A supplier of handling components wants a small pneumatic magnetic gripper for its catalogue. Machine builders will mount it on sheet-handling robots, singly or in rows. It picks steel sheet that is often oiled, sometimes painted or perforated. The sheet must neither slide nor be scratched.

Compressed air is the only supply at the tool. If the air fails, the gripper must stay as it is: a held sheet stays held, and a released gripper stays released. It makes about 20 picks a minute over two shifts, on unlubricated air. Builders want to add position switches themselves and to change worn parts with hand tools.

The maker is a turning and milling shop. It can pay for one extrusion die and a few small moulds, but has no magnetising equipment. One fitter assembles the product.

| Target or limit | Value |
|---|---|
| Yearly volume | 3,000 |
| Payload | 1.27 kg at a safety factor of 4, so 50 N pull on 2 mm sheet |
| Pull left after release | 0.3 N at most |
| Air | 0.2 to 0.6 MPa, filtered; proof 0.9 MPa |
| Switching time | 0.1 s at most at 0.5 MPa |
| Push against the work | 100 N |
| Envelope | 35 x 35 mm, 42 mm long |
| Mass | 120 g at most |
| Temperature | -10 to 60 °C |
| Rear mounting | four M3 threads on a 23 mm square |
| Side mounting, two opposite sides | four M3 threads, 14.4 mm across by 17 mm along, first row 6 mm from the rear |
| Air connections | two M5 threads on one side, for 4 mm tube |
| Switches | standard 4 mm C-slot type |
| Cost to make | 60 euros at most |

## Design

**What has to pull, and what has to move**

The payload sets the pull: 1.27 kg x 9.81 x 4 = 50 N. Holding without air calls for a permanent magnet. Letting go calls for moving it, and the hard case is moving it at 0.2 MPa.

The simplest layout is a magnet on a piston behind a thin front wall, drawn straight back off the sheet. The piston then fights the whole holding force. A magnet that gives 50 N across the widest air gap gives far more across the narrowest; I estimate 94 N. With about 10 N of seal friction, 104 N / 0.2 MPa needs 520 mm², a 25.7 mm bore. Even at the 35 mm limit that leaves 4.6 mm of wall, and an M5 port needs a 7 mm drilling.

So I fix two concentric steel poles in the front and slide the magnet between them. The sheet pulls on the poles, and the poles on the housing. Flux crosses from piston to poles mostly sideways, so I estimate at most 26 N along the axis. With friction that is 36 N, or 180 mm². A 16 mm bore has 201 mm² and gives 40 N.

A spring return would save one port, but 4 N of spare thrust cannot also beat a spring, and a spring would change the state when air fails. The cylinder is therefore double-acting. At the rear the magnet clings to a steel cap. I estimate at least 2 N of latching, which holds the 13 g piston against about 150 m/s².

**The magnetic circuit**

The centre pole's flat face is about 7 mm across, 38.6 mm²; the outer pole's is 163 mm². For 50 N the flux is √(2 x 50 x 4π·10⁻⁷ / (1/38.6·10⁻⁶ + 1/163·10⁻⁶)) = 63 µWb. That is 1.7 T in the 6.8 mm post and 1.4 T in 2 mm sheet round the centre pole's face, high but workable in low-carbon steel.

The magnet is a tube, 8.7 mm inside, 13 mm outside and 9 mm long, magnetised radially between a steel core and a steel sleeve. Its inner face is 242 mm², so 63 µWb asks 0.26 T of it and leaves room for leakage. A one-piece radial ring is a special order. Six bought N45M arcs, ready magnetised, suit the cost aim and a shop without a magnetiser.

The circuit's steel parts are turned from 11SMnPb30. A solenoid iron would carry flux a little better, but free-cutting bar serves the price and is low in carbon. All are nickel plated.

An aluminium ring separates the poles. It leaves 3 mm between them at the face, against two 0.2 mm gaps by way of the sheet. Ring and centre pole go in from inside, onto shoulders. Proof pressure on the 14.5 mm ring is 149 N, and I don't want that hanging on a press fit. Only the 100 N push from outside relies on the fits; I estimate 400 N at their loosest.

**The face that meets the sheet**

A nitrile pad of 80 Shore A stands 0.2 mm proud of the poles, so rubber takes the friction. Twelve notches let oil and air out. The gap matters more than any other size. Pad height, cover lip and pole shoulder together let it run from 0.05 to 0.35 mm, so every pad is gauged.

**Piston and stops**

Two split acetal rings guide the piston over 9 mm. With 0.1 mm of play it tilts 0.1 / 9 = 0.011 rad, which moves the sleeve's nose 0.11 mm within its 0.3 mm clearance. The rest is for play in the pilots. One oval nitrile seal, squeezed 11%, sits between the rings. Its holder is aluminium, because steel there would join core to sleeve behind the magnet.

The stroke is 12 mm, which leaves 8.3 mm between parked core and centre pole. TPU dampers meet the piston at both ends while metal is still 0.5 mm from metal. At proof pressure the thrust is 181 N. In front it falls on 20.7 mm² of damper, 8.7 MPa; at the rear on 16.7 mm², 10.8 MPa.

**Body and air**

The body is 6063-T6, about 47 g. In steel it would weigh 47 x 7.85 / 2.7 = 137 g, over the limit for the whole gripper. Milling four undercut switch grooves from bar would cost time on every piece; at 3,000 a year an extrusion die gives grooves and port land together, and the cost aim decides for it. Both ends are then turned, and the bore is honed, hard anodised, polished and greased for life, since the air brings no oil.

The ports need the 1 mm land. Their 7 mm drillings leave 1 mm over the bore; from the plain side they would reach it. Hold air enters by a 1 mm orifice beside the cap's nose, behind the piston seal. Release air runs through a 1.2 mm drilling to a ring channel in the front spigot, then through twelve slits in the front damper. In service the seal never crosses a hole. At 200 mm/s the orifice passes air at 201 x 0.2 / 0.785 = 51 m/s, so the throttles on the valve set the speed. Fittings need a stud no longer than 4 mm and a face seal.

The milled front cover clamps the outer pole's flange with 0.03 mm of nip. At proof pressure the air pushes on up to 24 mm diameter, 407 N; with up to 94 N from the sheet that is 125 N per M2.5 screw, about 37 MPa before preload. A 21 mm retaining ring holds the rear cap.

**Putting it together**

In the piston, core, seal holder and sleeve come first. The six arcs repel one another, so the fitter rams them in together from a non-magnetic magazine, wicks in adhesive and closes the pocket with a stainless washer. The poles are pressed, sealed and leak tested as a set, then clamped to the body. The greased piston goes in from the rear, followed by cap and ring. The pad snaps on last. Its scallops let a key reach the cover screws, and a worn pad pulls off by hand. For a new seal, circlip pliers free the rear cap, and a hand magnet draws it out.

**Check against the brief**

- Volume: the tooling fits the brief, with one die and four small moulds; machine and fitting hours are to be tested.
- 50 N on 2 mm sheet: to be tested. I estimate 70 N at the nominal gap and 50 N at the widest with the weakest magnets. At 60 °C with every tolerance at its widest I estimate 46 N, so that corner is missed and the safety factor falls to 3.7. The pad's upper height limit must come down until this corner holds 50 N; the new limit has to be worked out and tested, and more pads will fail the gauge. The model below still lacks this limit and the lower one further down this list, and both hold up its release. Perforated sheet holds less and needs its own test.
- Pull after release: estimated under 0.1 N; to be tested.
- Switching at 0.2 MPa: to be tested. 40 N against 36 N is thin, and if the front dampers sealed where they touch, the first push would be only 180 mm² x 0.2 = 36 N, which leaves nothing to start the piston. Both front dampers therefore need a rough contact face from the mould, so that air creeps under and the full 40 N acts from the start. It isn't in the model yet, and must be before release.
- Proof pressure: to be tested, on every unit.
- Switching time: 12 / 200 = 0.06 s of travel, plus valve and filling time; to be tested.
- 100 N push: estimated margin of four on the press fits; to be tested.
- Envelope: met, 30 x 31 x 37.8 mm against 35 x 35 x 42 mm.
- Mass: met, 104 g specified of the 120 g allowed; the pieces add up to about 92 g.
- Temperature: missed at 60 °C in the corner above; switching at -10 °C is to be tested.
- M3 patterns and M5 ports: met, with a 23 mm square at the rear, 14.4 x 17 mm on two opposite sides, first row 6 mm from the rear, and both ports on one side.
- Switches: the grooves fit, 4.1 mm across with a 2.8 mm mouth. A parked magnet trips a switch in two places, and "front on, rear off" is true only in the last 1.5 mm of stroke. It never proves that a sheet is held.
- Air failure: both states stay by magnetism; to be tested under robot acceleration.
- Worn parts by hand tools: the pad needs none; whether a hand magnet draws cap and piston out against their seals is to be tested.
- Rows: not shown. The least spacing at which neighbouring magnets leave each other's switches and latching alone has to be worked out.
- Sliding, scratching and wear at 20 picks a minute: scratching is missed, as drawn even at the nominal gap; the rest is to be tested. At a 0.05 mm gap the pad's squash may let steel touch paint. With 94 N of pull and the 100 N push on 270 mm² of rubber, 3 mm thick, the drawn pad of 80 Shore A and about 9 MPa modulus gives by an estimated 194 / 270 / 9 x 3 = 0.24 mm, more than the nominal gap. At 90 Shore A and about 20 MPa I estimate 194 / 270 / 20 x 3 = 0.11 mm, so the pad must change to the harder rubber, which the model still lacks, though it may grip oiled sheet less well. The narrowest gap is too small even for that. The pad's lower height limit must rise until the gap outlasts the squash measured under both loads, again at the price of more rejects; whether the mould can keep between the two limits is still to be checked.
- Cost: not costed. Extrusion, free-cutting steel and bought arcs serve it, but parts and fitting time have to be priced against the 60 euros before release.

design.py (build123d, millimetres) builds the pieces and their assembly, and ends with product, the parts list, where each made piece names the folder of its shop programs. Its other words: bodies: what moves as one, the first standing still; joins: how the copies of a body hold; joints: a tree, each at 0 in the pose drawn; flexible: thin and springy; stops: copies that meet at the end of a range; order: each copy with the way it comes from, and how far; show: about six seconds of the product at work; stands: false if it is held, hung or bolted down; mounted: what a wall, door or bench holds; part_of: the larger machine; carries: the load of its use; yearly: how many are made in a year; spec: the ratings, loads, sizes and flows of such a product; drives: what moves each axis; tools: tool points with their payload.

FILE: design.py
"""Pneumatic magnetic gripper, 16 mm bore: air moves a magnet between two fixed poles to hold steel, and back to a steel cap to let go.

Every piece has its axis along z, which points from the pad to the rear; the ports look toward -y.
"""
import math

from build123d import *


BORE = 16
STROKE = 12
LEAD = 0.3  # lead-in chamfer
EDGE = 0.2  # broken edge
THIN_EDGE = 0.15  # broken edge on thin walls and at the seam
SLIP = 0.05  # play of a pilot, off the shaft
NIP = 0.03  # the pole's flange is so much thicker than its seat
BOND = 0.1  # room for adhesive, on the diameter
PITCH = {2.5: 0.45, 3: 0.5, 5: 0.8}  # ISO 261 coarse threads
POINT = 140  # drill point
TAP_LEAD, TAP_ROOM = 2, 1.5  # in pitches: the lead of a bottoming tap beyond the full thread, and the hole under its tip

# Body profile
SIDE = 30
BODY_L = 28.8
CORNER = 2
PROFILE_R = 0.4
RELIEF_W, RELIEF_DEPTH = 5.6, 0.4
LAND_W, LAND_H = 8.4, 1
GROOVE_D, GROOVE_PITCH, GROOVE_SINK, LIP_R = 4.1, 14, 1.7, 0.15

# Mounting faces: M3 x 0.5, ISO 261
MOUNT_M, MOUNT_SINK = 3, 3.4
BOLT_SQUARE = 23
SIDE_ACROSS, SIDE_ALONG, SIDE_FROM_REAR = 14.4, 17, 6
REAR_THREAD, SIDE_THREAD = 6, 5  # depths of full thread
SIDE_ROWS = (BODY_L - SIDE_FROM_REAR, BODY_L - SIDE_FROM_REAR - SIDE_ALONG)

# Air ports: M5 x 0.8, ISO 261, for fittings with a stud up to 4 long and a face seal
PORT_M, PORT_SINK, PORT_THREAD = 5, 5.5, 4.2
PORT_FROM_REAR, PORT_PITCH = 6.5, 17
HOLD_Z = BODY_L - PORT_FROM_REAR
RELEASE_Z = HOLD_Z - PORT_PITCH
ORIFICE_D, ORIFICE_OFFSET = 1, 1.1
AIRWAY_D = 1.2
CHANNEL_W = 1.6
PORT_FACE = SIDE / 2 + LAND_H

# Front cover
COVER_SIDE, COVER_T, SLOT_W, SLOT_SINK = 29.8, 6, 2.8, 1.4
SPIGOT_D, SPIGOT_PLAY, LIP_D, LIP_T = 26, 0.07, 20.2, 2
SCREW_M, SCREW_HEAD_D, SCREW_HEAD_H, SCREW_KEY, SCREW_SOCKET = 2.5, 4.5, 2.5, 2, 1.4  # ISO 4762
COVER_SCREW_L, PISTON_SCREW_L = 8, 5
SCREW_CLEAR, SCREW_SEAT_D, SCREW_SEAT_DEPTH = 2.9, 4.8, 2.7
FRONT_THREAD = 5

# Pad, 80 Shore A
PAD_D, PAD_T = 29.8, 3  # height +-0.1, ISO 3302-1 class M1, gauged on every pad
NOTCHES, NOTCH_W, NOTCH_DEPTH, PAD_EDGE_R = 12, 1.8, 0.4, 0.3
SCALLOP_D, SCALLOP_BLEND = 3.8, 0.5
SEAM_W, SEAM_H = 0.2, 0.1
PIP_D, PIP_H, PIP_R, PIP_HOLE_D, PIP_HOLE_DEPTH = 2, 0.9, 12.5, 2.1, 1.1

# Poles, sized to hold 50 N on 2 mm plate across the widest air gap
AIR_GAP = 0.2  # 0.05 to 0.35, from the pad +-0.1, the cover's lip +-0.03 and the pole's shoulder +-0.02
POLE_D, POLE_H, POLE_BORE = 20, 6.35, 14.9
PAD_GROOVE_D, PAD_GROOVE_W = 19, 1.6
# Joining ring and centre pole go in from inside: air, piston and workpiece all load them onto ledge and collar
JOINING_D, JOINING_T, LEDGE_D, LEDGE_T = 14.5, 2.15, 13, 0.5
POST_D, FOOT_D, FOOT_T, COLLAR_D, COLLAR_SEAT_D = 6.8, 7.6, 1.6, 9, 9.3
RING_PRESS, FOOT_PRESS = 0.01, 0.01  # interference as turned; nickel and anodising bring each to 0.026

# Ring damper and front seal
DAMPER_D, DAMPER_SEAT_D, DAMPER_T = 21, 21.2, 1.2
RIDGE_W, RIDGE_H = 1.3, 0.6
SLITS, SLIT_W, SLIT_DEPTH = 12, 1, 0.5
FRONT_SEAL_ID, FRONT_SEAL_CORD, FRONT_GLAND_H = 22, 1, 0.75
FRONT_GLAND_D = FRONT_SEAL_ID + 2 * FRONT_SEAL_CORD
CHANNEL_R = (DAMPER_SEAT_D - CHANNEL_W) / 2

# Rear recess and retaining ring: DIN 472, 21 x 1, with its lugs
RECESS_D, CAP_SINK = 21, 2.3
CLIP_GROOVE_D, CLIP_GROOVE_W = 22, 1.1
CLIP_T, CLIP_ID, CLIP_OFFSET = 1, 17.8, 0.3
EYE_R, EYE_D, EYE_ANGLE, LUG_D, LUG_BLEND = 8.9, 2, 27, 4, 0.8
CLIP_TURN = -15

# Rear cap, inner side
CAP_FLANGE_T, CAP_PLUG_L, CAP_NOSE_L, CAP_NOSE_D, CAP_PLAY = 1, 3.8, 2, 12, 0.1
LATCH_D, LATCH_H = 9.8, 1.1
REAR_SEAL_ID, REAR_SEAL_CORD, REAR_GLAND_D, REAR_GLAND_W, REAR_GLAND_LAND = 13.5, 1.5, 13.6, 2, 0.8
BORE_LEAD_D, BORE_LEAD_L = 17, 1
HEAD_POCKET_D, HEAD_POCKET_DEPTH = 5, 3.8
BUFFER_D, BUFFER_BEAD_D, BUFFER_T, BEAD_T = 7.8, 8.4, 1.9, 0.7
VENTS, VENT_W, VENT_DEPTH = 4, 1, 0.3
PROUD = 0.5  # metal is so far from metal when a damper touches; full thrust takes 0.2 of it
CAP_L = LATCH_H + CAP_NOSE_L + CAP_PLUG_L + CAP_FLANGE_T
BUFFER_SEAT = LATCH_H - PROUD + BUFFER_T
REAR_GLAND_Z = LATCH_H + CAP_NOSE_L + REAR_GLAND_LAND
CLIP_Z = BODY_L - CAP_SINK
RECESS_Z = CLIP_Z - CAP_FLANGE_T

# Piston, measured from its front end
CORE_D, CORE_RECESS_D, BOSS_D, BOSS_H = 8.6, 7.4, 5, 1.8
CORE_THREAD = 2.7
MAGNETS, MAGNET_D, MAGNET_L, MAGNET_Z, MAGNET_ARC = 6, 13, 9, 0.35, 59
WASHER_T, WASHER_PLAY = 0.3, 0.3
PISTON_D, NOSE_D, PILOT_H = 15.75, 14.3, 0.8
# One wear ring sits at the sleeve's shoulder and one behind the seal: they bear over 9 mm and keep all metal off bore and poles
WEAR_GROOVE_W, WEAR_LAND, WEAR_W, WEAR_PLAY, WEAR_GAP = 1.6, 0.6, 1.5, 0.1, 0.8
SEAL_ID, SEAL_FREE_D, SEAL_W = 11.8, 16.3, 1.3  # squeezed 11%
SEAL_GROOVE_D, SEAL_GROOVE_W, SEAL_LAND = 12, 1.6, 0.7
HOLDER_D, SKIRT_BORE = 15.6, 12.7
HUB_D, HUB_L, DISH_D, DISH_DEPTH = 7.2, 4, 10.4, 1.1
CORE_SEAL_CORD, CORE_GLAND_D, CORE_GLAND_H = 0.8, 7.2, 0.6
SOCKET_DEPTH, HOLDER_HOLE = 2, 2.7
PLUG_D, PLUG_BEAD_D, PLUG_L = 3, 3.4, 2
CORE_L = MAGNET_Z + MAGNET_L
SLEEVE_L = CORE_L + PILOT_H
SLEEVE_BORE = MAGNET_D + BOND
SEAL_GROOVE_Z = PILOT_H + SEAL_LAND
REAR_WEAR_Z = SEAL_GROOVE_Z + SEAL_GROOVE_W + SEAL_LAND
HOLDER_L = REAR_WEAR_Z + WEAR_GROOVE_W + WEAR_LAND

# Stations along the axis, from the pad's face
BODY_AT = PAD_T + COVER_T
LENGTH = BODY_AT + BODY_L
POLE_TOP = AIR_GAP + POLE_H
HOLDING_AT = AIR_GAP + JOINING_T + PROUD
PISTON_AT = HOLDING_AT + STROKE
CAP_AT = LENGTH - CAP_SINK - CAP_L
SPIGOT_H = BODY_AT - POLE_TOP
FLANGE_Z = PAD_T + LIP_T - AIR_GAP - NIP
PAD_GROOVE_Z = PAD_T - PAD_GROOVE_W - AIR_GAP
NOSE_L = POLE_TOP + DAMPER_T - HOLDING_AT
CORE_RECESS_DEPTH = POLE_TOP + PROUD - HOLDING_AT
PLUG_SEAT = CORE_RECESS_DEPTH - PROUD + PLUG_L
FRONT_WEAR_Z = NOSE_L + WEAR_LAND
GROOVE_Y = SIDE / 2 - GROOVE_SINK
SLOT_Y = SIDE / 2 - SLOT_SINK


def half_section(*points):
    """The sketch of a round piece, from (diameter, z) corners."""
    with BuildSketch(Plane.XZ) as section:
        with BuildLine():
            Polyline([(d / 2, z) for d, z in points], close=True)
        make_face()
    return section.sketch


def band(inner, outer, z, width):
    """The section of a plain ring or groove."""
    return half_section((inner, z), (outer, z), (outer, z + width), (inner, z + width))


def point_length(d):
    return d / 2 / math.tan(math.radians(POINT / 2))


def tap_depth(size, thread):
    """Where the tap's tip stops, for so much full thread."""
    return thread + TAP_LEAD * PITCH[size]


def drill_depth(size, thread):
    return tap_depth(size, thread) + TAP_ROOM * PITCH[size]


def tapped_hole(size, thread, sink, flat=False):
    """The room of a countersunk blind thread, from z = 0 downward."""
    core, tip, drill = size - PITCH[size], tap_depth(size, thread), drill_depth(size, thread)
    with BuildPart() as hole:
        revolve(half_section((0, 0), (sink, 0), (size, (size - sink) / 2), (size, -tip), (core, -tip), (core, -drill),
                             (0, -drill - (0 if flat else point_length(core)))), Axis.Z)
    return hole.part


def rim(part, d, z):
    """The round edge of that diameter at that height."""
    return [e for e in part.edges().filter_by(GeomType.CIRCLE) if abs(2 * e.radius - d) < 1e-4 and abs(e.arc_center.Z - z) < 1e-4]


def body_outline():
    """Chamfered square with a relief in each mounting side and a raised land for the ports."""
    with BuildSketch() as outline:
        Rectangle(SIDE, SIDE)
        chamfer(outline.vertices(), CORNER)
        with PolarLocations(SIDE / 2, 2):
            Trapezoid(RELIEF_W, RELIEF_DEPTH, 45, rotation=90, align=(Align.CENTER, Align.MIN), mode=Mode.SUBTRACT)
        with Locations((0, -SIDE / 2)):
            Trapezoid(LAND_W + 2 * LAND_H, LAND_H, 45, rotation=180, align=(Align.CENTER, Align.MIN))
        fillet(outline.vertices(), PROFILE_R)
    return outline.sketch


def body_profile():
    """The extruded section, with its four switch grooves."""
    with BuildSketch() as profile:
        add(body_outline())
        with GridLocations(GROOVE_PITCH, 2 * GROOVE_Y, 2, 2):
            Circle(GROOVE_D / 2, mode=Mode.SUBTRACT)
        on_faces = [v for v in profile.vertices() if abs(abs(v.Y) - SIDE / 2) < 1e-4]
        fillet([v for v in on_faces if abs(abs(v.X) - GROOVE_PITCH / 2) < SLOT_W / 2], LIP_R)
    return profile.sketch


def cover_outline():
    with BuildSketch() as outline:
        Rectangle(COVER_SIDE, COVER_SIDE)
        chamfer(outline.vertices(), CORNER)
        fillet(outline.vertices(), PROFILE_R)
    return outline.sketch


def pad_outline(grow=0):
    """A disc with four blended scallops, which let a key reach the cover screws."""
    with BuildSketch() as outline:
        Circle(PAD_D / 2 + grow)
        with GridLocations(BOLT_SQUARE, BOLT_SQUARE, 2, 2):
            Circle(SCALLOP_D / 2 - grow, mode=Mode.SUBTRACT)
        fillet(outline.edges().group_by(SortBy.RADIUS)[0].vertices(), SCALLOP_BLEND + grow)
    return outline.sketch


def make_body():
    rear_hole = tapped_hole(MOUNT_M, REAR_THREAD, MOUNT_SINK)
    side_hole = tapped_hole(MOUNT_M, SIDE_THREAD, MOUNT_SINK)
    front_hole = tapped_hole(SCREW_M, FRONT_THREAD, SCREW_CLEAR)
    port = tapped_hole(PORT_M, PORT_THREAD, PORT_SINK, flat=True)
    port_face = Plane.XZ.offset(PORT_FACE)
    with BuildPart() as body:
        extrude(body_outline(), BODY_L)
        chamfer(body.edges().group_by(Axis.Z)[-1], EDGE)
        extrude(body_profile(), BODY_L, mode=Mode.INTERSECT)
        # Spigot, seal gland, damper seat and ring channel
        revolve(band(0, SPIGOT_D - SPIGOT_PLAY, -SPIGOT_H, SPIGOT_H), Axis.Z)
        chamfer(rim(body, SPIGOT_D - SPIGOT_PLAY, -SPIGOT_H), LEAD)
        revolve(band(0, FRONT_GLAND_D, -SPIGOT_H, FRONT_GLAND_H), Axis.Z, mode=Mode.SUBTRACT)
        revolve(band(0, DAMPER_SEAT_D, -SPIGOT_H, DAMPER_T), Axis.Z, mode=Mode.SUBTRACT)
        revolve(band(DAMPER_SEAT_D - 2 * CHANNEL_W, DAMPER_SEAT_D, -SPIGOT_H, SPIGOT_H), Axis.Z, mode=Mode.SUBTRACT)
        # Bore with its lead-in for the seals, cap recess and retaining groove
        revolve(half_section((0, -SPIGOT_H), (BORE, -SPIGOT_H), (BORE, RECESS_Z - BORE_LEAD_L), (BORE_LEAD_D, RECESS_Z),
                             (RECESS_D, RECESS_Z), (RECESS_D, BODY_L), (0, BODY_L)), Axis.Z, mode=Mode.SUBTRACT)
        revolve(band(0, CLIP_GROOVE_D, CLIP_Z, CLIP_GROOVE_W), Axis.Z, mode=Mode.SUBTRACT)
        chamfer(rim(body, RECESS_D, BODY_L) + rim(body, BORE, DAMPER_T - SPIGOT_H), THIN_EDGE)
        # Mounting threads in the rear face and both sides
        with Locations(Plane.XY.offset(BODY_L)), GridLocations(BOLT_SQUARE, BOLT_SQUARE, 2, 2):
            add(rear_hole, mode=Mode.SUBTRACT)
        for side in (1, -1):
            with Locations(Plane((side * SIDE / 2, 0, sum(SIDE_ROWS) / 2), (0, 1, 0), (side, 0, 0))), GridLocations(SIDE_ACROSS, SIDE_ALONG, 2, 2):
                add(side_hole, mode=Mode.SUBTRACT)
        # Threads for the cover screws
        with Locations(Plane.YX), GridLocations(BOLT_SQUARE, BOLT_SQUARE, 2, 2):
            add(front_hole, mode=Mode.SUBTRACT)
        # Ports, the hold port's orifice, and the airway from the release port to the ring channel
        with Locations(port_face), Locations((0, HOLD_Z), (0, RELEASE_Z)):
            add(port, mode=Mode.SUBTRACT)
        with BuildSketch(port_face), Locations((0, HOLD_Z - ORIFICE_OFFSET)):
            Circle(ORIFICE_D / 2)
        extrude(amount=-PORT_FACE, mode=Mode.SUBTRACT)
        with BuildSketch(), Locations((0, -CHANNEL_R)):
            Circle(AIRWAY_D / 2)
        extrude(amount=RELEASE_Z, mode=Mode.SUBTRACT)
    return body.part


def make_front_cover():
    with BuildPart() as cover:
        extrude(cover_outline(), COVER_T)
        chamfer(cover.edges().group_by(Axis.Z)[0] + cover.edges().group_by(Axis.Z)[-1], THIN_EDGE)
        # Open slots in line with the switch grooves
        with BuildSketch(), GridLocations(GROOVE_PITCH, SIDE, 2, 2):
            SlotCenterToCenter(2 * SLOT_SINK, SLOT_W, rotation=90)
        extrude(amount=COVER_T, mode=Mode.SUBTRACT)
        # Seat for spigot and pole flange, and the lip that clamps the flange
        revolve(half_section((0, 0), (LIP_D, 0), (LIP_D, LIP_T), (SPIGOT_D, LIP_T), (SPIGOT_D, COVER_T), (0, COVER_T)), Axis.Z, mode=Mode.SUBTRACT)
        chamfer(rim(cover, SPIGOT_D, COVER_T) + rim(cover, LIP_D, LIP_T), LEAD)
        with Locations(Plane.YX), GridLocations(BOLT_SQUARE, BOLT_SQUARE, 2, 2):
            CounterBoreHole(SCREW_CLEAR / 2, SCREW_SEAT_D / 2, SCREW_SEAT_DEPTH)
        # Seats for the pad's pips
        with BuildSketch(), PolarLocations(PIP_R, 2):
            Circle(PIP_HOLE_D / 2)
        extrude(amount=PIP_HOLE_DEPTH, mode=Mode.SUBTRACT)
    return cover.part


def make_pad():
    bead = PAD_T - PAD_GROOVE_W
    with BuildPart() as pad:
        extrude(pad_outline(), PAD_T)
        # Seam round the rim, where the mould parts
        with BuildSketch(Plane.XY.offset(bead - SEAM_W / 2)):
            add(pad_outline(SEAM_H))
        extrude(amount=SEAM_W)
        # The inner bead sits in the outer pole's groove
        revolve(half_section((0, 0), (POLE_D, 0), (POLE_D, bead), (PAD_GROOVE_D, bead), (PAD_GROOVE_D, PAD_T), (0, PAD_T)), Axis.Z, mode=Mode.SUBTRACT)
        chamfer(rim(pad, PAD_GROOVE_D, PAD_T), LEAD)
        # Notches let air and oil out from under the face; the lands between them are rounded all round
        with BuildSketch(), PolarLocations(PAD_D / 2, NOTCHES, start_angle=180 / NOTCHES):
            Rectangle(PAD_D - PAD_GROOVE_D, NOTCH_W)
        extrude(amount=NOTCH_DEPTH, mode=Mode.SUBTRACT)
        fillet(pad.edges().group_by(Axis.Z)[0], PAD_EDGE_R)
        # Two pips clock the scallops to the screws
        with BuildSketch(Plane.XY.offset(PAD_T)), PolarLocations(PIP_R, 2):
            Circle(PIP_D / 2)
        extrude(amount=PIP_H)
        chamfer(rim(pad, PIP_D, PAD_T + PIP_H), LEAD)
    return pad.part


def make_outer_pole():
    flange = SPIGOT_D - SPIGOT_PLAY
    with BuildPart() as pole:
        revolve(half_section((LEDGE_D, 0), (POLE_D, 0), (POLE_D, FLANGE_Z), (flange, FLANGE_Z), (flange, POLE_H), (POLE_BORE, POLE_H),
                             (POLE_BORE, JOINING_T + LEAD), (JOINING_D, JOINING_T), (JOINING_D, LEDGE_T), (LEDGE_D, LEDGE_T)), Axis.Z)
        revolve(band(PAD_GROOVE_D, flange, PAD_GROOVE_Z, PAD_GROOVE_W), Axis.Z, mode=Mode.SUBTRACT)
        chamfer(rim(pole, POLE_D, 0) + rim(pole, flange, FLANGE_Z), LEAD)
        chamfer(rim(pole, flange, POLE_H) + rim(pole, POLE_BORE, POLE_H) + rim(pole, LEDGE_D, LEDGE_T), THIN_EDGE)
    return pole.part


def make_joining_ring():  # non-magnetic part of the pressure wall
    nose, outer = LEDGE_D - BOND, JOINING_D + RING_PRESS  # sealant fills the joint round the nose, flush with the face
    with BuildPart() as ring:
        revolve(half_section((FOOT_D, 0), (nose, 0), (nose, LEDGE_T), (outer, LEDGE_T), (outer, JOINING_T),
                             (COLLAR_SEAT_D, JOINING_T), (COLLAR_SEAT_D, FOOT_T), (FOOT_D, FOOT_T)), Axis.Z)
        chamfer(rim(ring, outer, LEDGE_T), LEAD)
        chamfer(rim(ring, nose, 0) + rim(ring, FOOT_D, FOOT_T), THIN_EDGE)
    return ring.part


def make_centre_pole():
    foot = FOOT_D + FOOT_PRESS
    with BuildPart() as pole:
        revolve(half_section((0, 0), (foot, 0), (foot, FOOT_T), (COLLAR_D, FOOT_T), (COLLAR_D, JOINING_T), (POST_D, JOINING_T),
                             (POST_D, POLE_H), (0, POLE_H)), Axis.Z)
        chamfer(rim(pole, POST_D, POLE_H) + rim(pole, foot, 0), LEAD)
    return pole.part


def make_ring_damper():
    ridge, top = DAMPER_D - 2 * RIDGE_W, DAMPER_T + RIDGE_H
    with BuildPart() as damper:
        revolve(half_section((POLE_BORE, 0), (DAMPER_D, 0), (DAMPER_D, top), (ridge + 2 * LEAD, top), (ridge, DAMPER_T), (POLE_BORE, DAMPER_T)), Axis.Z)
        # Slits lead the release air from the ring channel into the bore
        with BuildSketch(Plane.XY.offset(DAMPER_T - SLIT_DEPTH)), PolarLocations(CHANNEL_R, SLITS):
            Rectangle(DAMPER_D - POLE_BORE, SLIT_W)
        extrude(amount=top, mode=Mode.SUBTRACT)
    return damper.part


def make_rear_cap():
    plug, flange = BORE - CAP_PLAY, RECESS_D - 2 * CAP_PLAY
    plug_z, flange_z = LATCH_H + CAP_NOSE_L, CAP_L - CAP_FLANGE_T
    with BuildPart() as cap:
        # Latch ring, nose with room round it for the hold air, sealed plug and flange
        revolve(half_section((0, 0), (LATCH_D, 0), (LATCH_D, LATCH_H), (CAP_NOSE_D, LATCH_H), (CAP_NOSE_D, plug_z), (plug, plug_z),
                             (plug, flange_z), (flange, flange_z), (flange, CAP_L), (0, CAP_L)), Axis.Z)
        revolve(band(REAR_GLAND_D, flange, REAR_GLAND_Z, REAR_GLAND_W), Axis.Z, mode=Mode.SUBTRACT)
        # Damper seat with its undercut, and a blind pocket for the piston screw's head
        revolve(half_section((0, 0), (BUFFER_D, 0), (BUFFER_D, BUFFER_SEAT), (HEAD_POCKET_D, BUFFER_SEAT), (HEAD_POCKET_D, HEAD_POCKET_DEPTH),
                             (0, HEAD_POCKET_DEPTH)), Axis.Z, mode=Mode.SUBTRACT)
        revolve(band(0, BUFFER_BEAD_D, BUFFER_SEAT - BEAD_T, BEAD_T), Axis.Z, mode=Mode.SUBTRACT)
        chamfer(rim(cap, LATCH_D, 0) + rim(cap, BUFFER_D, 0) + rim(cap, CAP_NOSE_D, LATCH_H) + rim(cap, plug, plug_z) + rim(cap, flange, flange_z), LEAD)
        chamfer(rim(cap, flange, CAP_L), THIN_EDGE)
    return cap.part


def make_rear_damper():
    bead = BUFFER_T - BEAD_T
    with BuildPart() as damper:
        revolve(half_section((HEAD_POCKET_D, 0), (BUFFER_D, 0), (BUFFER_D, bead), (BUFFER_BEAD_D, bead), (BUFFER_BEAD_D, BUFFER_T),
                             (HEAD_POCKET_D, BUFFER_T)), Axis.Z)
        chamfer(rim(damper, BUFFER_BEAD_D, BUFFER_T), LEAD)
        # Vents let the hold air reach the middle of the parked piston
        with BuildSketch(), PolarLocations(BUFFER_D / 2, VENTS):
            Rectangle(BUFFER_BEAD_D - HEAD_POCKET_D, VENT_W)
        extrude(amount=VENT_DEPTH, mode=Mode.SUBTRACT)
    return damper.part


def make_retaining_ring():
    lugs = PolarLocations(EYE_R, 2, start_angle=-90 - EYE_ANGLE, angular_range=2 * EYE_ANGLE, endpoint=True).locations
    with BuildPart() as ring:
        with BuildSketch() as outline:
            Circle(CLIP_GROOVE_D / 2)
            with Locations((0, -CLIP_OFFSET)):
                Circle(CLIP_ID / 2, mode=Mode.SUBTRACT)
            spread = CLIP_GROOVE_D * math.tan(math.radians(EYE_ANGLE))
            Polygon((0, 0), (-spread, -CLIP_GROOVE_D), (spread, -CLIP_GROOVE_D), align=None, mode=Mode.SUBTRACT)
            # Two lugs, blended into the inner edge, with eyes for the pliers
            with Locations(lugs):
                Circle(LUG_D / 2)
            fillet(outline.edges().sort_by(SortBy.LENGTH)[-2].vertices(), LUG_BLEND)
            with Locations(lugs):
                Rectangle(LUG_D, LUG_D, align=(Align.MIN, Align.CENTER))
                Circle(EYE_D / 2, mode=Mode.SUBTRACT)
            Circle(CLIP_GROOVE_D / 2, mode=Mode.INTERSECT)
        extrude(amount=CLIP_T)
    return ring.part


def make_core():
    boss, top = BOSS_D - SLIP, CORE_L + BOSS_H
    thread = tapped_hole(SCREW_M, CORE_THREAD, HOLDER_HOLE)
    with BuildPart() as core:
        revolve(half_section((CORE_RECESS_D, 0), (CORE_D, 0), (CORE_D, CORE_L), (boss, CORE_L), (boss, top), (0, top), (0, PLUG_SEAT),
                             (PLUG_D, PLUG_SEAT), (PLUG_D, CORE_RECESS_DEPTH), (CORE_RECESS_D, CORE_RECESS_DEPTH)), Axis.Z)
        revolve(band(0, PLUG_BEAD_D, PLUG_SEAT - BEAD_T, BEAD_T), Axis.Z, mode=Mode.SUBTRACT)
        chamfer(rim(core, boss, top), LEAD)
        chamfer(rim(core, CORE_D, 0) + rim(core, CORE_RECESS_D, 0) + rim(core, CORE_D, CORE_L), THIN_EDGE)
        with Locations((0, 0, top)):
            add(thread, mode=Mode.SUBTRACT)
    return core.part


def make_magnet():  # magnetised radially, north inward
    with BuildPart() as magnet:
        revolve(band(CORE_D + BOND, MAGNET_D, 0, MAGNET_L), Axis.Z, MAGNET_ARC)
        chamfer(magnet.edges().filter_by(GeomType.CIRCLE), EDGE)
    return magnet.part


def make_sleeve():
    with BuildPart() as sleeve:
        revolve(half_section((SLEEVE_BORE, 0), (NOSE_D, 0), (NOSE_D, NOSE_L), (PISTON_D, NOSE_L), (PISTON_D, SLEEVE_L), (SLEEVE_BORE, SLEEVE_L)), Axis.Z)
        revolve(band(NOSE_D, BORE, FRONT_WEAR_Z, WEAR_GROOVE_W), Axis.Z, mode=Mode.SUBTRACT)
        chamfer(rim(sleeve, SLEEVE_BORE, SLEEVE_L), LEAD)
        chamfer(rim(sleeve, NOSE_D, 0) + rim(sleeve, SLEEVE_BORE, 0) + rim(sleeve, PISTON_D, SLEEVE_L), THIN_EDGE)
    return sleeve.part


def make_seal_holder():
    pilot = SLEEVE_BORE - SLIP
    with BuildPart() as holder:
        revolve(half_section((CORE_GLAND_D, 0), (pilot, 0), (pilot, PILOT_H), (HOLDER_D, PILOT_H), (HOLDER_D, HOLDER_L), (HOLDER_HOLE, HOLDER_L),
                             (HOLDER_HOLE, SOCKET_DEPTH), (BOSS_D, SOCKET_DEPTH), (BOSS_D, CORE_GLAND_H), (CORE_GLAND_D, CORE_GLAND_H)), Axis.Z)
        revolve(band(SEAL_GROOVE_D, BORE, SEAL_GROOVE_Z, SEAL_GROOVE_W), Axis.Z, mode=Mode.SUBTRACT)
        # The skirt carries the rear wear ring and passes over the cap's nose
        revolve(band(NOSE_D, BORE, REAR_WEAR_Z, WEAR_GROOVE_W), Axis.Z, mode=Mode.SUBTRACT)
        revolve(band(0, SKIRT_BORE, HUB_L, HOLDER_L - HUB_L), Axis.Z, mode=Mode.SUBTRACT)
        # Ring recess for the cap's latch ring
        revolve(band(HUB_D, DISH_D, HUB_L - DISH_DEPTH, DISH_DEPTH), Axis.Z, mode=Mode.SUBTRACT)
        chamfer(rim(holder, pilot, 0) + rim(holder, HOLDER_D, PILOT_H) + rim(holder, HOLDER_D, HOLDER_L) + rim(holder, BOSS_D, CORE_GLAND_H), THIN_EDGE)
    return holder.part


def make_end_washer():
    with BuildPart() as washer:
        with BuildSketch():
            Circle((SLEEVE_BORE - WASHER_PLAY) / 2)
            Circle((CORE_D + WASHER_PLAY) / 2, mode=Mode.SUBTRACT)
        extrude(amount=WASHER_T)
    return washer.part


def make_plug_damper():
    bead = PLUG_L - BEAD_T
    with BuildPart() as plug:
        revolve(half_section((0, 0), (PLUG_D, 0), (PLUG_D, bead), (PLUG_BEAD_D, bead), (PLUG_BEAD_D, PLUG_L), (0, PLUG_L)), Axis.Z)
        chamfer(rim(plug, PLUG_BEAD_D, PLUG_L), LEAD)
        fillet(rim(plug, PLUG_D, 0), EDGE)
    return plug.part


def make_wear_ring():
    with BuildPart() as ring:
        with BuildSketch():
            Circle((BORE - WEAR_PLAY) / 2)
            Circle(NOSE_D / 2, mode=Mode.SUBTRACT)
            Rectangle(BORE, WEAR_GAP, align=(Align.MIN, Align.CENTER), mode=Mode.SUBTRACT)
        extrude(amount=WEAR_W)
        chamfer(rim(ring, BORE - WEAR_PLAY, 0), THIN_EDGE)
    return ring.part


def make_piston_seal():  # at its free size
    with BuildPart() as seal:
        with BuildSketch(Plane.XZ), Locations(((SEAL_ID + SEAL_FREE_D) / 4, 0)):
            SlotOverall((SEAL_FREE_D - SEAL_ID) / 2, SEAL_W)
        revolve(axis=Axis.Z)
    return seal.part


def make_o_ring(bore, cord):  # at its free size
    with BuildPart() as ring:
        Torus((bore + cord) / 2, cord / 2)
    return ring.part


def make_screw(length):
    with BuildPart() as screw:
        revolve(half_section((0, -length), (SCREW_M, -length), (SCREW_M, 0), (SCREW_HEAD_D, 0), (SCREW_HEAD_D, SCREW_HEAD_H), (0, SCREW_HEAD_H)), Axis.Z)
        chamfer(rim(screw, SCREW_M, -length), LEAD)
        chamfer(rim(screw, SCREW_HEAD_D, SCREW_HEAD_H), EDGE)
        with BuildSketch(Plane.XY.offset(SCREW_HEAD_H)):
            RegularPolygon(SCREW_KEY / 2, 6, major_radius=False)
        extrude(amount=-SCREW_SOCKET, mode=Mode.SUBTRACT)
    return screw.part


def at(station):
    return Location(Plane((station, 0, PORT_FACE), (0, 1, 0), (1, 0, 0)))


if __name__ == "__main__":
    cover_screw, magnet, wear_ring = make_screw(COVER_SCREW_L), make_magnet(), make_wear_ring()
    holder_at = PISTON_AT + CORE_L
    wear_grooves = (PISTON_AT + FRONT_WEAR_Z, holder_at + REAR_WEAR_Z)
    assembly = Compound(children=[
        at(BODY_AT) * make_body(),  # Body-1
        at(PAD_T) * make_front_cover(),  # Front cover-1
        *[at(PAD_T + SCREW_SEAT_DEPTH) * corner * Rot(180, 0, 0) * cover_screw for corner in GridLocations(BOLT_SQUARE, BOLT_SQUARE, 2, 2)],  # Cover screw
        at(0) * make_pad(),  # Pad-1
        at(AIR_GAP) * make_outer_pole(),  # Outer pole-1
        at(AIR_GAP) * make_joining_ring(),  # Joining ring-1
        at(AIR_GAP) * make_centre_pole(),  # Centre pole-1
        at(POLE_TOP) * make_ring_damper(),  # Ring damper-1
        at(POLE_TOP + FRONT_GLAND_H / 2) * make_o_ring(FRONT_SEAL_ID, FRONT_SEAL_CORD),  # Front seal-1
        at(CAP_AT) * make_rear_cap(),  # Rear cap-1
        at(CAP_AT + REAR_GLAND_Z + REAR_GLAND_W / 2) * make_o_ring(REAR_SEAL_ID, REAR_SEAL_CORD),  # Rear seal-1
        at(CAP_AT + BUFFER_SEAT - BUFFER_T) * make_rear_damper(),  # Rear damper-1
        at(BODY_AT + CLIP_Z) * Rot(0, 0, CLIP_TURN) * make_retaining_ring(),  # Retaining ring-1
        at(PISTON_AT) * make_core(),  # Core-1
        *[at(PISTON_AT + MAGNET_Z) * turn * magnet for turn in PolarLocations(0, MAGNETS)],  # Magnet
        at(PISTON_AT) * make_sleeve(),  # Sleeve-1
        at(PISTON_AT) * make_end_washer(),  # End washer-1
        at(PISTON_AT + PLUG_SEAT - PLUG_L) * make_plug_damper(),  # Plug damper-1
        *[at(z + (WEAR_GROOVE_W - WEAR_W) / 2) * Rot(0, 0, 180 * k) * wear_ring for k, z in enumerate(wear_grooves)],  # Wear ring
        at(holder_at) * make_seal_holder(),  # Seal holder-1
        at(holder_at + CORE_GLAND_H / 2) * make_o_ring(BOSS_D, CORE_SEAL_CORD),  # Core seal-1
        at(holder_at + SEAL_GROOVE_Z + SEAL_GROOVE_W / 2) * make_piston_seal(),  # Piston seal-1
        at(holder_at + HUB_L) * make_screw(PISTON_SCREW_L),  # Piston screw-1
    ])

MAGNET_COPIES = [f"Magnet-{k + 1}" for k in range(MAGNETS)]
FRONT, REAR = [-1, 0, 0], [1, 0, 0]
PISTON_AREA = math.pi * BORE ** 2 / 4
SOFT_STEEL = "free-cutting steel 11SMnPb30"
GREASE = "lithium-soap pneumatic grease NLGI 2"  # 0.1 g on bore, seals and wear rings, for life

product = {
    "name": "Pneumatic magnetic gripper MFM-16D",
    "yearly": 3000,
    "pieces": {
        "Body": {"folder": "body", "material": "aluminium 6063-T6", "finish": "anodised aluminium"},
        "Front cover": {"folder": "front_cover", "material": "aluminium 6061-T6", "finish": "anodised aluminium"},
        "Pad": {"folder": "pad", "material": "rubber NBR", "finish": "black rubber"},
        "Outer pole": {"folder": "outer_pole", "material": SOFT_STEEL, "finish": "nickel"},
        "Joining ring": {"folder": "joining_ring", "material": "aluminium 6061-T6", "finish": "anodised aluminium"},
        "Centre pole": {"folder": "centre_pole", "material": SOFT_STEEL, "finish": "nickel"},
        "Ring damper": {"folder": "ring_damper", "material": "TPU", "finish": "#d9b25f plastic"},  # all three dampers are 95 Shore A
        "Rear cap": {"folder": "rear_cap", "material": SOFT_STEEL, "finish": "#666663 nickel"},
        "Rear damper": {"folder": "rear_damper", "material": "TPU", "finish": "#d9b25f plastic"},
        "Core": {"folder": "core", "material": SOFT_STEEL, "finish": "nickel"},
        "Sleeve": {"folder": "sleeve", "material": SOFT_STEEL, "finish": "nickel"},
        "Seal holder": {"folder": "seal_holder", "material": "aluminium 6061-T6", "finish": "aluminium"},
        "End washer": {"folder": "end_washer", "material": "stainless steel 304", "finish": "stainless steel"},
        "Plug damper": {"folder": "plug_damper", "material": "TPU", "finish": "#d9b25f plastic"},
        "Wear ring": {"folder": "wear_ring", "material": "acetal (POM)", "finish": "white plastic", "flexible": True},
        "Magnet": {"bought": f"NdFeB N45M arc magnet {MAGNET_D} x {CORE_D + BOND:g} x {MAGNET_L}, {MAGNET_ARC} degrees, radial",
                   "material": "neodymium", "finish": "nickel", "grams": 0.81},
        "Cover screw": {"bought": f"ISO4762 M{SCREW_M}x{COVER_SCREW_L}"},
        "Piston screw": {"bought": f"ISO4762 M{SCREW_M}x{PISTON_SCREW_L}"},
        "Retaining ring": {"bought": "internal circlip DIN 472 21x1", "material": "spring steel", "finish": "blackened steel", "flexible": True, "grams": 1},
        "Piston seal": {"bought": f"oval pneumatic piston seal NBR, bore {BORE}, groove {SEAL_GROOVE_D} x {SEAL_GROOVE_W}, greased with {GREASE}",
                        "material": "rubber NBR", "finish": "black rubber", "grams": 0.14},
        "Front seal": {"bought": f"ORING {FRONT_SEAL_ID}x{FRONT_SEAL_CORD}", "material": "rubber NBR"},
        "Rear seal": {"bought": f"ORING {REAR_SEAL_ID}x{REAR_SEAL_CORD}", "material": "rubber NBR"},
        "Core seal": {"bought": f"ORING {BOSS_D}x{CORE_SEAL_CORD}", "material": "rubber NBR"},
    },
    "bodies": {
        "housing": ["Body-1"],
        "piston": ["Core-1", *MAGNET_COPIES, "Sleeve-1", "End washer-1", "Plug damper-1", "Wear ring-1", "Wear ring-2",
                   "Seal holder-1", "Core seal-1", "Piston seal-1", "Piston screw-1"],
    },
    "joins": [
        ["Joining ring-1", "Outer pole-1", "press"],  # both joints are pressed and also sealed with anaerobic adhesive
        ["Centre pole-1", "Joining ring-1", "press"],
        ["Pad-1", "Outer pole-1", "snap"],
        ["Rear damper-1", "Rear cap-1", "snap"],
        ["Retaining ring-1", "Body-1", "snap"],
        *[[magnet, steel, "glue"] for magnet in MAGNET_COPIES for steel in ("Core-1", "Sleeve-1", "End washer-1")],
        ["Sleeve-1", "Seal holder-1", "glue"],
        ["Plug damper-1", "Core-1", "snap"],
        ["Wear ring-1", "Sleeve-1", "snap"],
        ["Wear ring-2", "Seal holder-1", "snap"],
    ],
    "joints": [{"name": "grip", "type": "slide", "on": "housing", "moves": "piston", "at": [PISTON_AT + CORE_L, 0, PORT_FACE], "axis": FRONT, "range": [0, STROKE]}],
    "stops": [
        {"joint": "grip", "at": 0, "between": ["Seal holder-1", "Rear damper-1"]},
        {"joint": "grip", "at": STROKE, "between": ["Sleeve-1", "Ring damper-1"]},
        {"joint": "grip", "at": STROKE, "between": ["Plug damper-1", "Centre pole-1"]},
    ],
    # Air at 0.5 MPa rated and 0.6 MPa at most, from a bistable 5/2 valve on the robot. There is no electric part, and no cable.
    # Optional switches sense the work magnets, 16 and 23 from the pad's face. Holding is the front one on with the rear one off,
    # which is so only in the last 1.5 of the stroke.
    "drives": [{"joint": "grip", "by": ["Body-1", "Seal holder-1"], "rated": int(0.5 * PISTON_AREA), "peak": int(0.6 * PISTON_AREA), "speed": 200}],
    "tools": [{"on": "Outer pole-1", "at": [0, 0, PORT_FACE], "payload_kg": 1.27}],
    "order": [
        {"put": ["Body-1"]},
        {"put": ["Ring damper-1"], "from": FRONT, "travel": 10},
        {"put": ["Front seal-1"], "from": FRONT, "travel": 10},
        {"group": "poles", "steps": [
            {"put": ["Outer pole-1"]},
            {"put": ["Joining ring-1"], "from": REAR, "travel": 10},
            {"put": ["Centre pole-1"], "from": REAR, "travel": 15},
        ]},
        {"put": ["@poles"], "from": FRONT, "travel": 15},
        {"put": ["Front cover-1"], "from": FRONT, "travel": 20},
        {"put": [f"Cover screw-{k}" for k in (1, 2, 3, 4)], "from": FRONT, "travel": 20},
        {"group": "magnet piston", "steps": [
            {"put": ["Core-1"]},
            {"put": ["Core seal-1"], "from": REAR, "travel": 10},
            {"put": ["Seal holder-1"], "from": REAR, "travel": 10},
            {"put": ["Piston screw-1"], "from": REAR, "travel": 10},
            {"put": ["Sleeve-1"], "from": FRONT, "travel": 15},
            # The arcs are loaded into a non-magnetic magazine, and a ram pushes all six into the pocket between core and sleeve;
            # adhesive is then wicked in, and cures under the end washer
            {"group": "magnets", "steps": [{"put": [magnet], "from": FRONT, "travel": 15} for magnet in MAGNET_COPIES]},
            {"put": ["@magnets"], "from": FRONT, "travel": 15},
            {"put": ["End washer-1"], "from": FRONT, "travel": 10},
            {"put": ["Plug damper-1"], "from": FRONT, "travel": 10},
            {"put": ["Piston seal-1"], "from": REAR, "travel": 10},
            {"put": ["Wear ring-2"], "from": REAR, "travel": 15},
            {"put": ["Wear ring-1"], "from": FRONT, "travel": 15},
        ]},
        # The honed bore, the seal and the wear rings are greased before the piston goes in
        {"put": ["@magnet piston"], "from": REAR, "travel": 30},
        {"group": "cap", "steps": [
            {"put": ["Rear cap-1"]},
            {"put": ["Rear damper-1"], "from": FRONT, "travel": 10},
            {"put": ["Rear seal-1"], "from": FRONT, "travel": 10},
        ]},
        {"put": ["@cap"], "from": REAR, "travel": 15},
        {"put": ["Retaining ring-1"], "from": REAR, "travel": 10},
        {"put": ["Pad-1"], "from": FRONT, "travel": 10},
    ],
    "show": [
        {"move": {"grip": STROKE}, "seconds": 1},
        {"move": {"grip": STROKE}, "seconds": 1},
        {"move": {"grip": 0}, "seconds": 1},
        {"move": {"grip": 0}, "seconds": 0.5},
        {"move": {"grip": STROKE}, "seconds": 0.75},
        {"move": {"grip": STROKE}, "seconds": 1},
        {"move": {"grip": 0}, "seconds": 0.75},
    ],
    "carries": [{"on": ["Centre pole-1", "Outer pole-1"], "newtons": 50, "way": FRONT}],
    "stands": False,
    "mounted": ["Body-1"],
    "part_of": "sheet handling robot",
    "spec": {
        "size": [LENGTH, SIDE, SIDE + LAND_H],
        "grams": 104,
        "mates": [["Body-1", "M5"], ["Body-1", "M3"]],
        # At the least pressure, 0.2 MPa, the piston overcomes up to 26 N of magnetic pull and 10 N of greased friction
        "work": [{"drive": "grip", "by": "fluid", "out": "grip", "travel": STROKE, "newtons": 36, "rated": int(0.2 * PISTON_AREA)}],
        "loads": [
            {"on": "Centre pole-1", "newtons": 50, "way": FRONT},  # holding force
            {"on": "Centre pole-1", "newtons": 100, "way": REAR},  # allowed push on the work, if it misses the pad
            {"joint": "grip", "newtons": int(0.9 * PISTON_AREA)},  # thrust on the stops at proof pressure
            {"in": "Body-1", "bar": 9},  # proof pressure
        ],
        "flows": [
            {"of": "air", "bar": 6, "in": [BODY_AT + HOLD_Z, 0, LAND_H], "out": [PISTON_AT + CORE_L, 0, PORT_FACE], "open": {"grip": STROKE}, "bore": ORIFICE_D},
            {"of": "air", "bar": 6, "in": [BODY_AT + RELEASE_Z, 0, LAND_H], "out": [BODY_AT, 0, PORT_FACE], "open": {"grip": 0}, "bore": SLIT_DEPTH},
        ],
    },
}
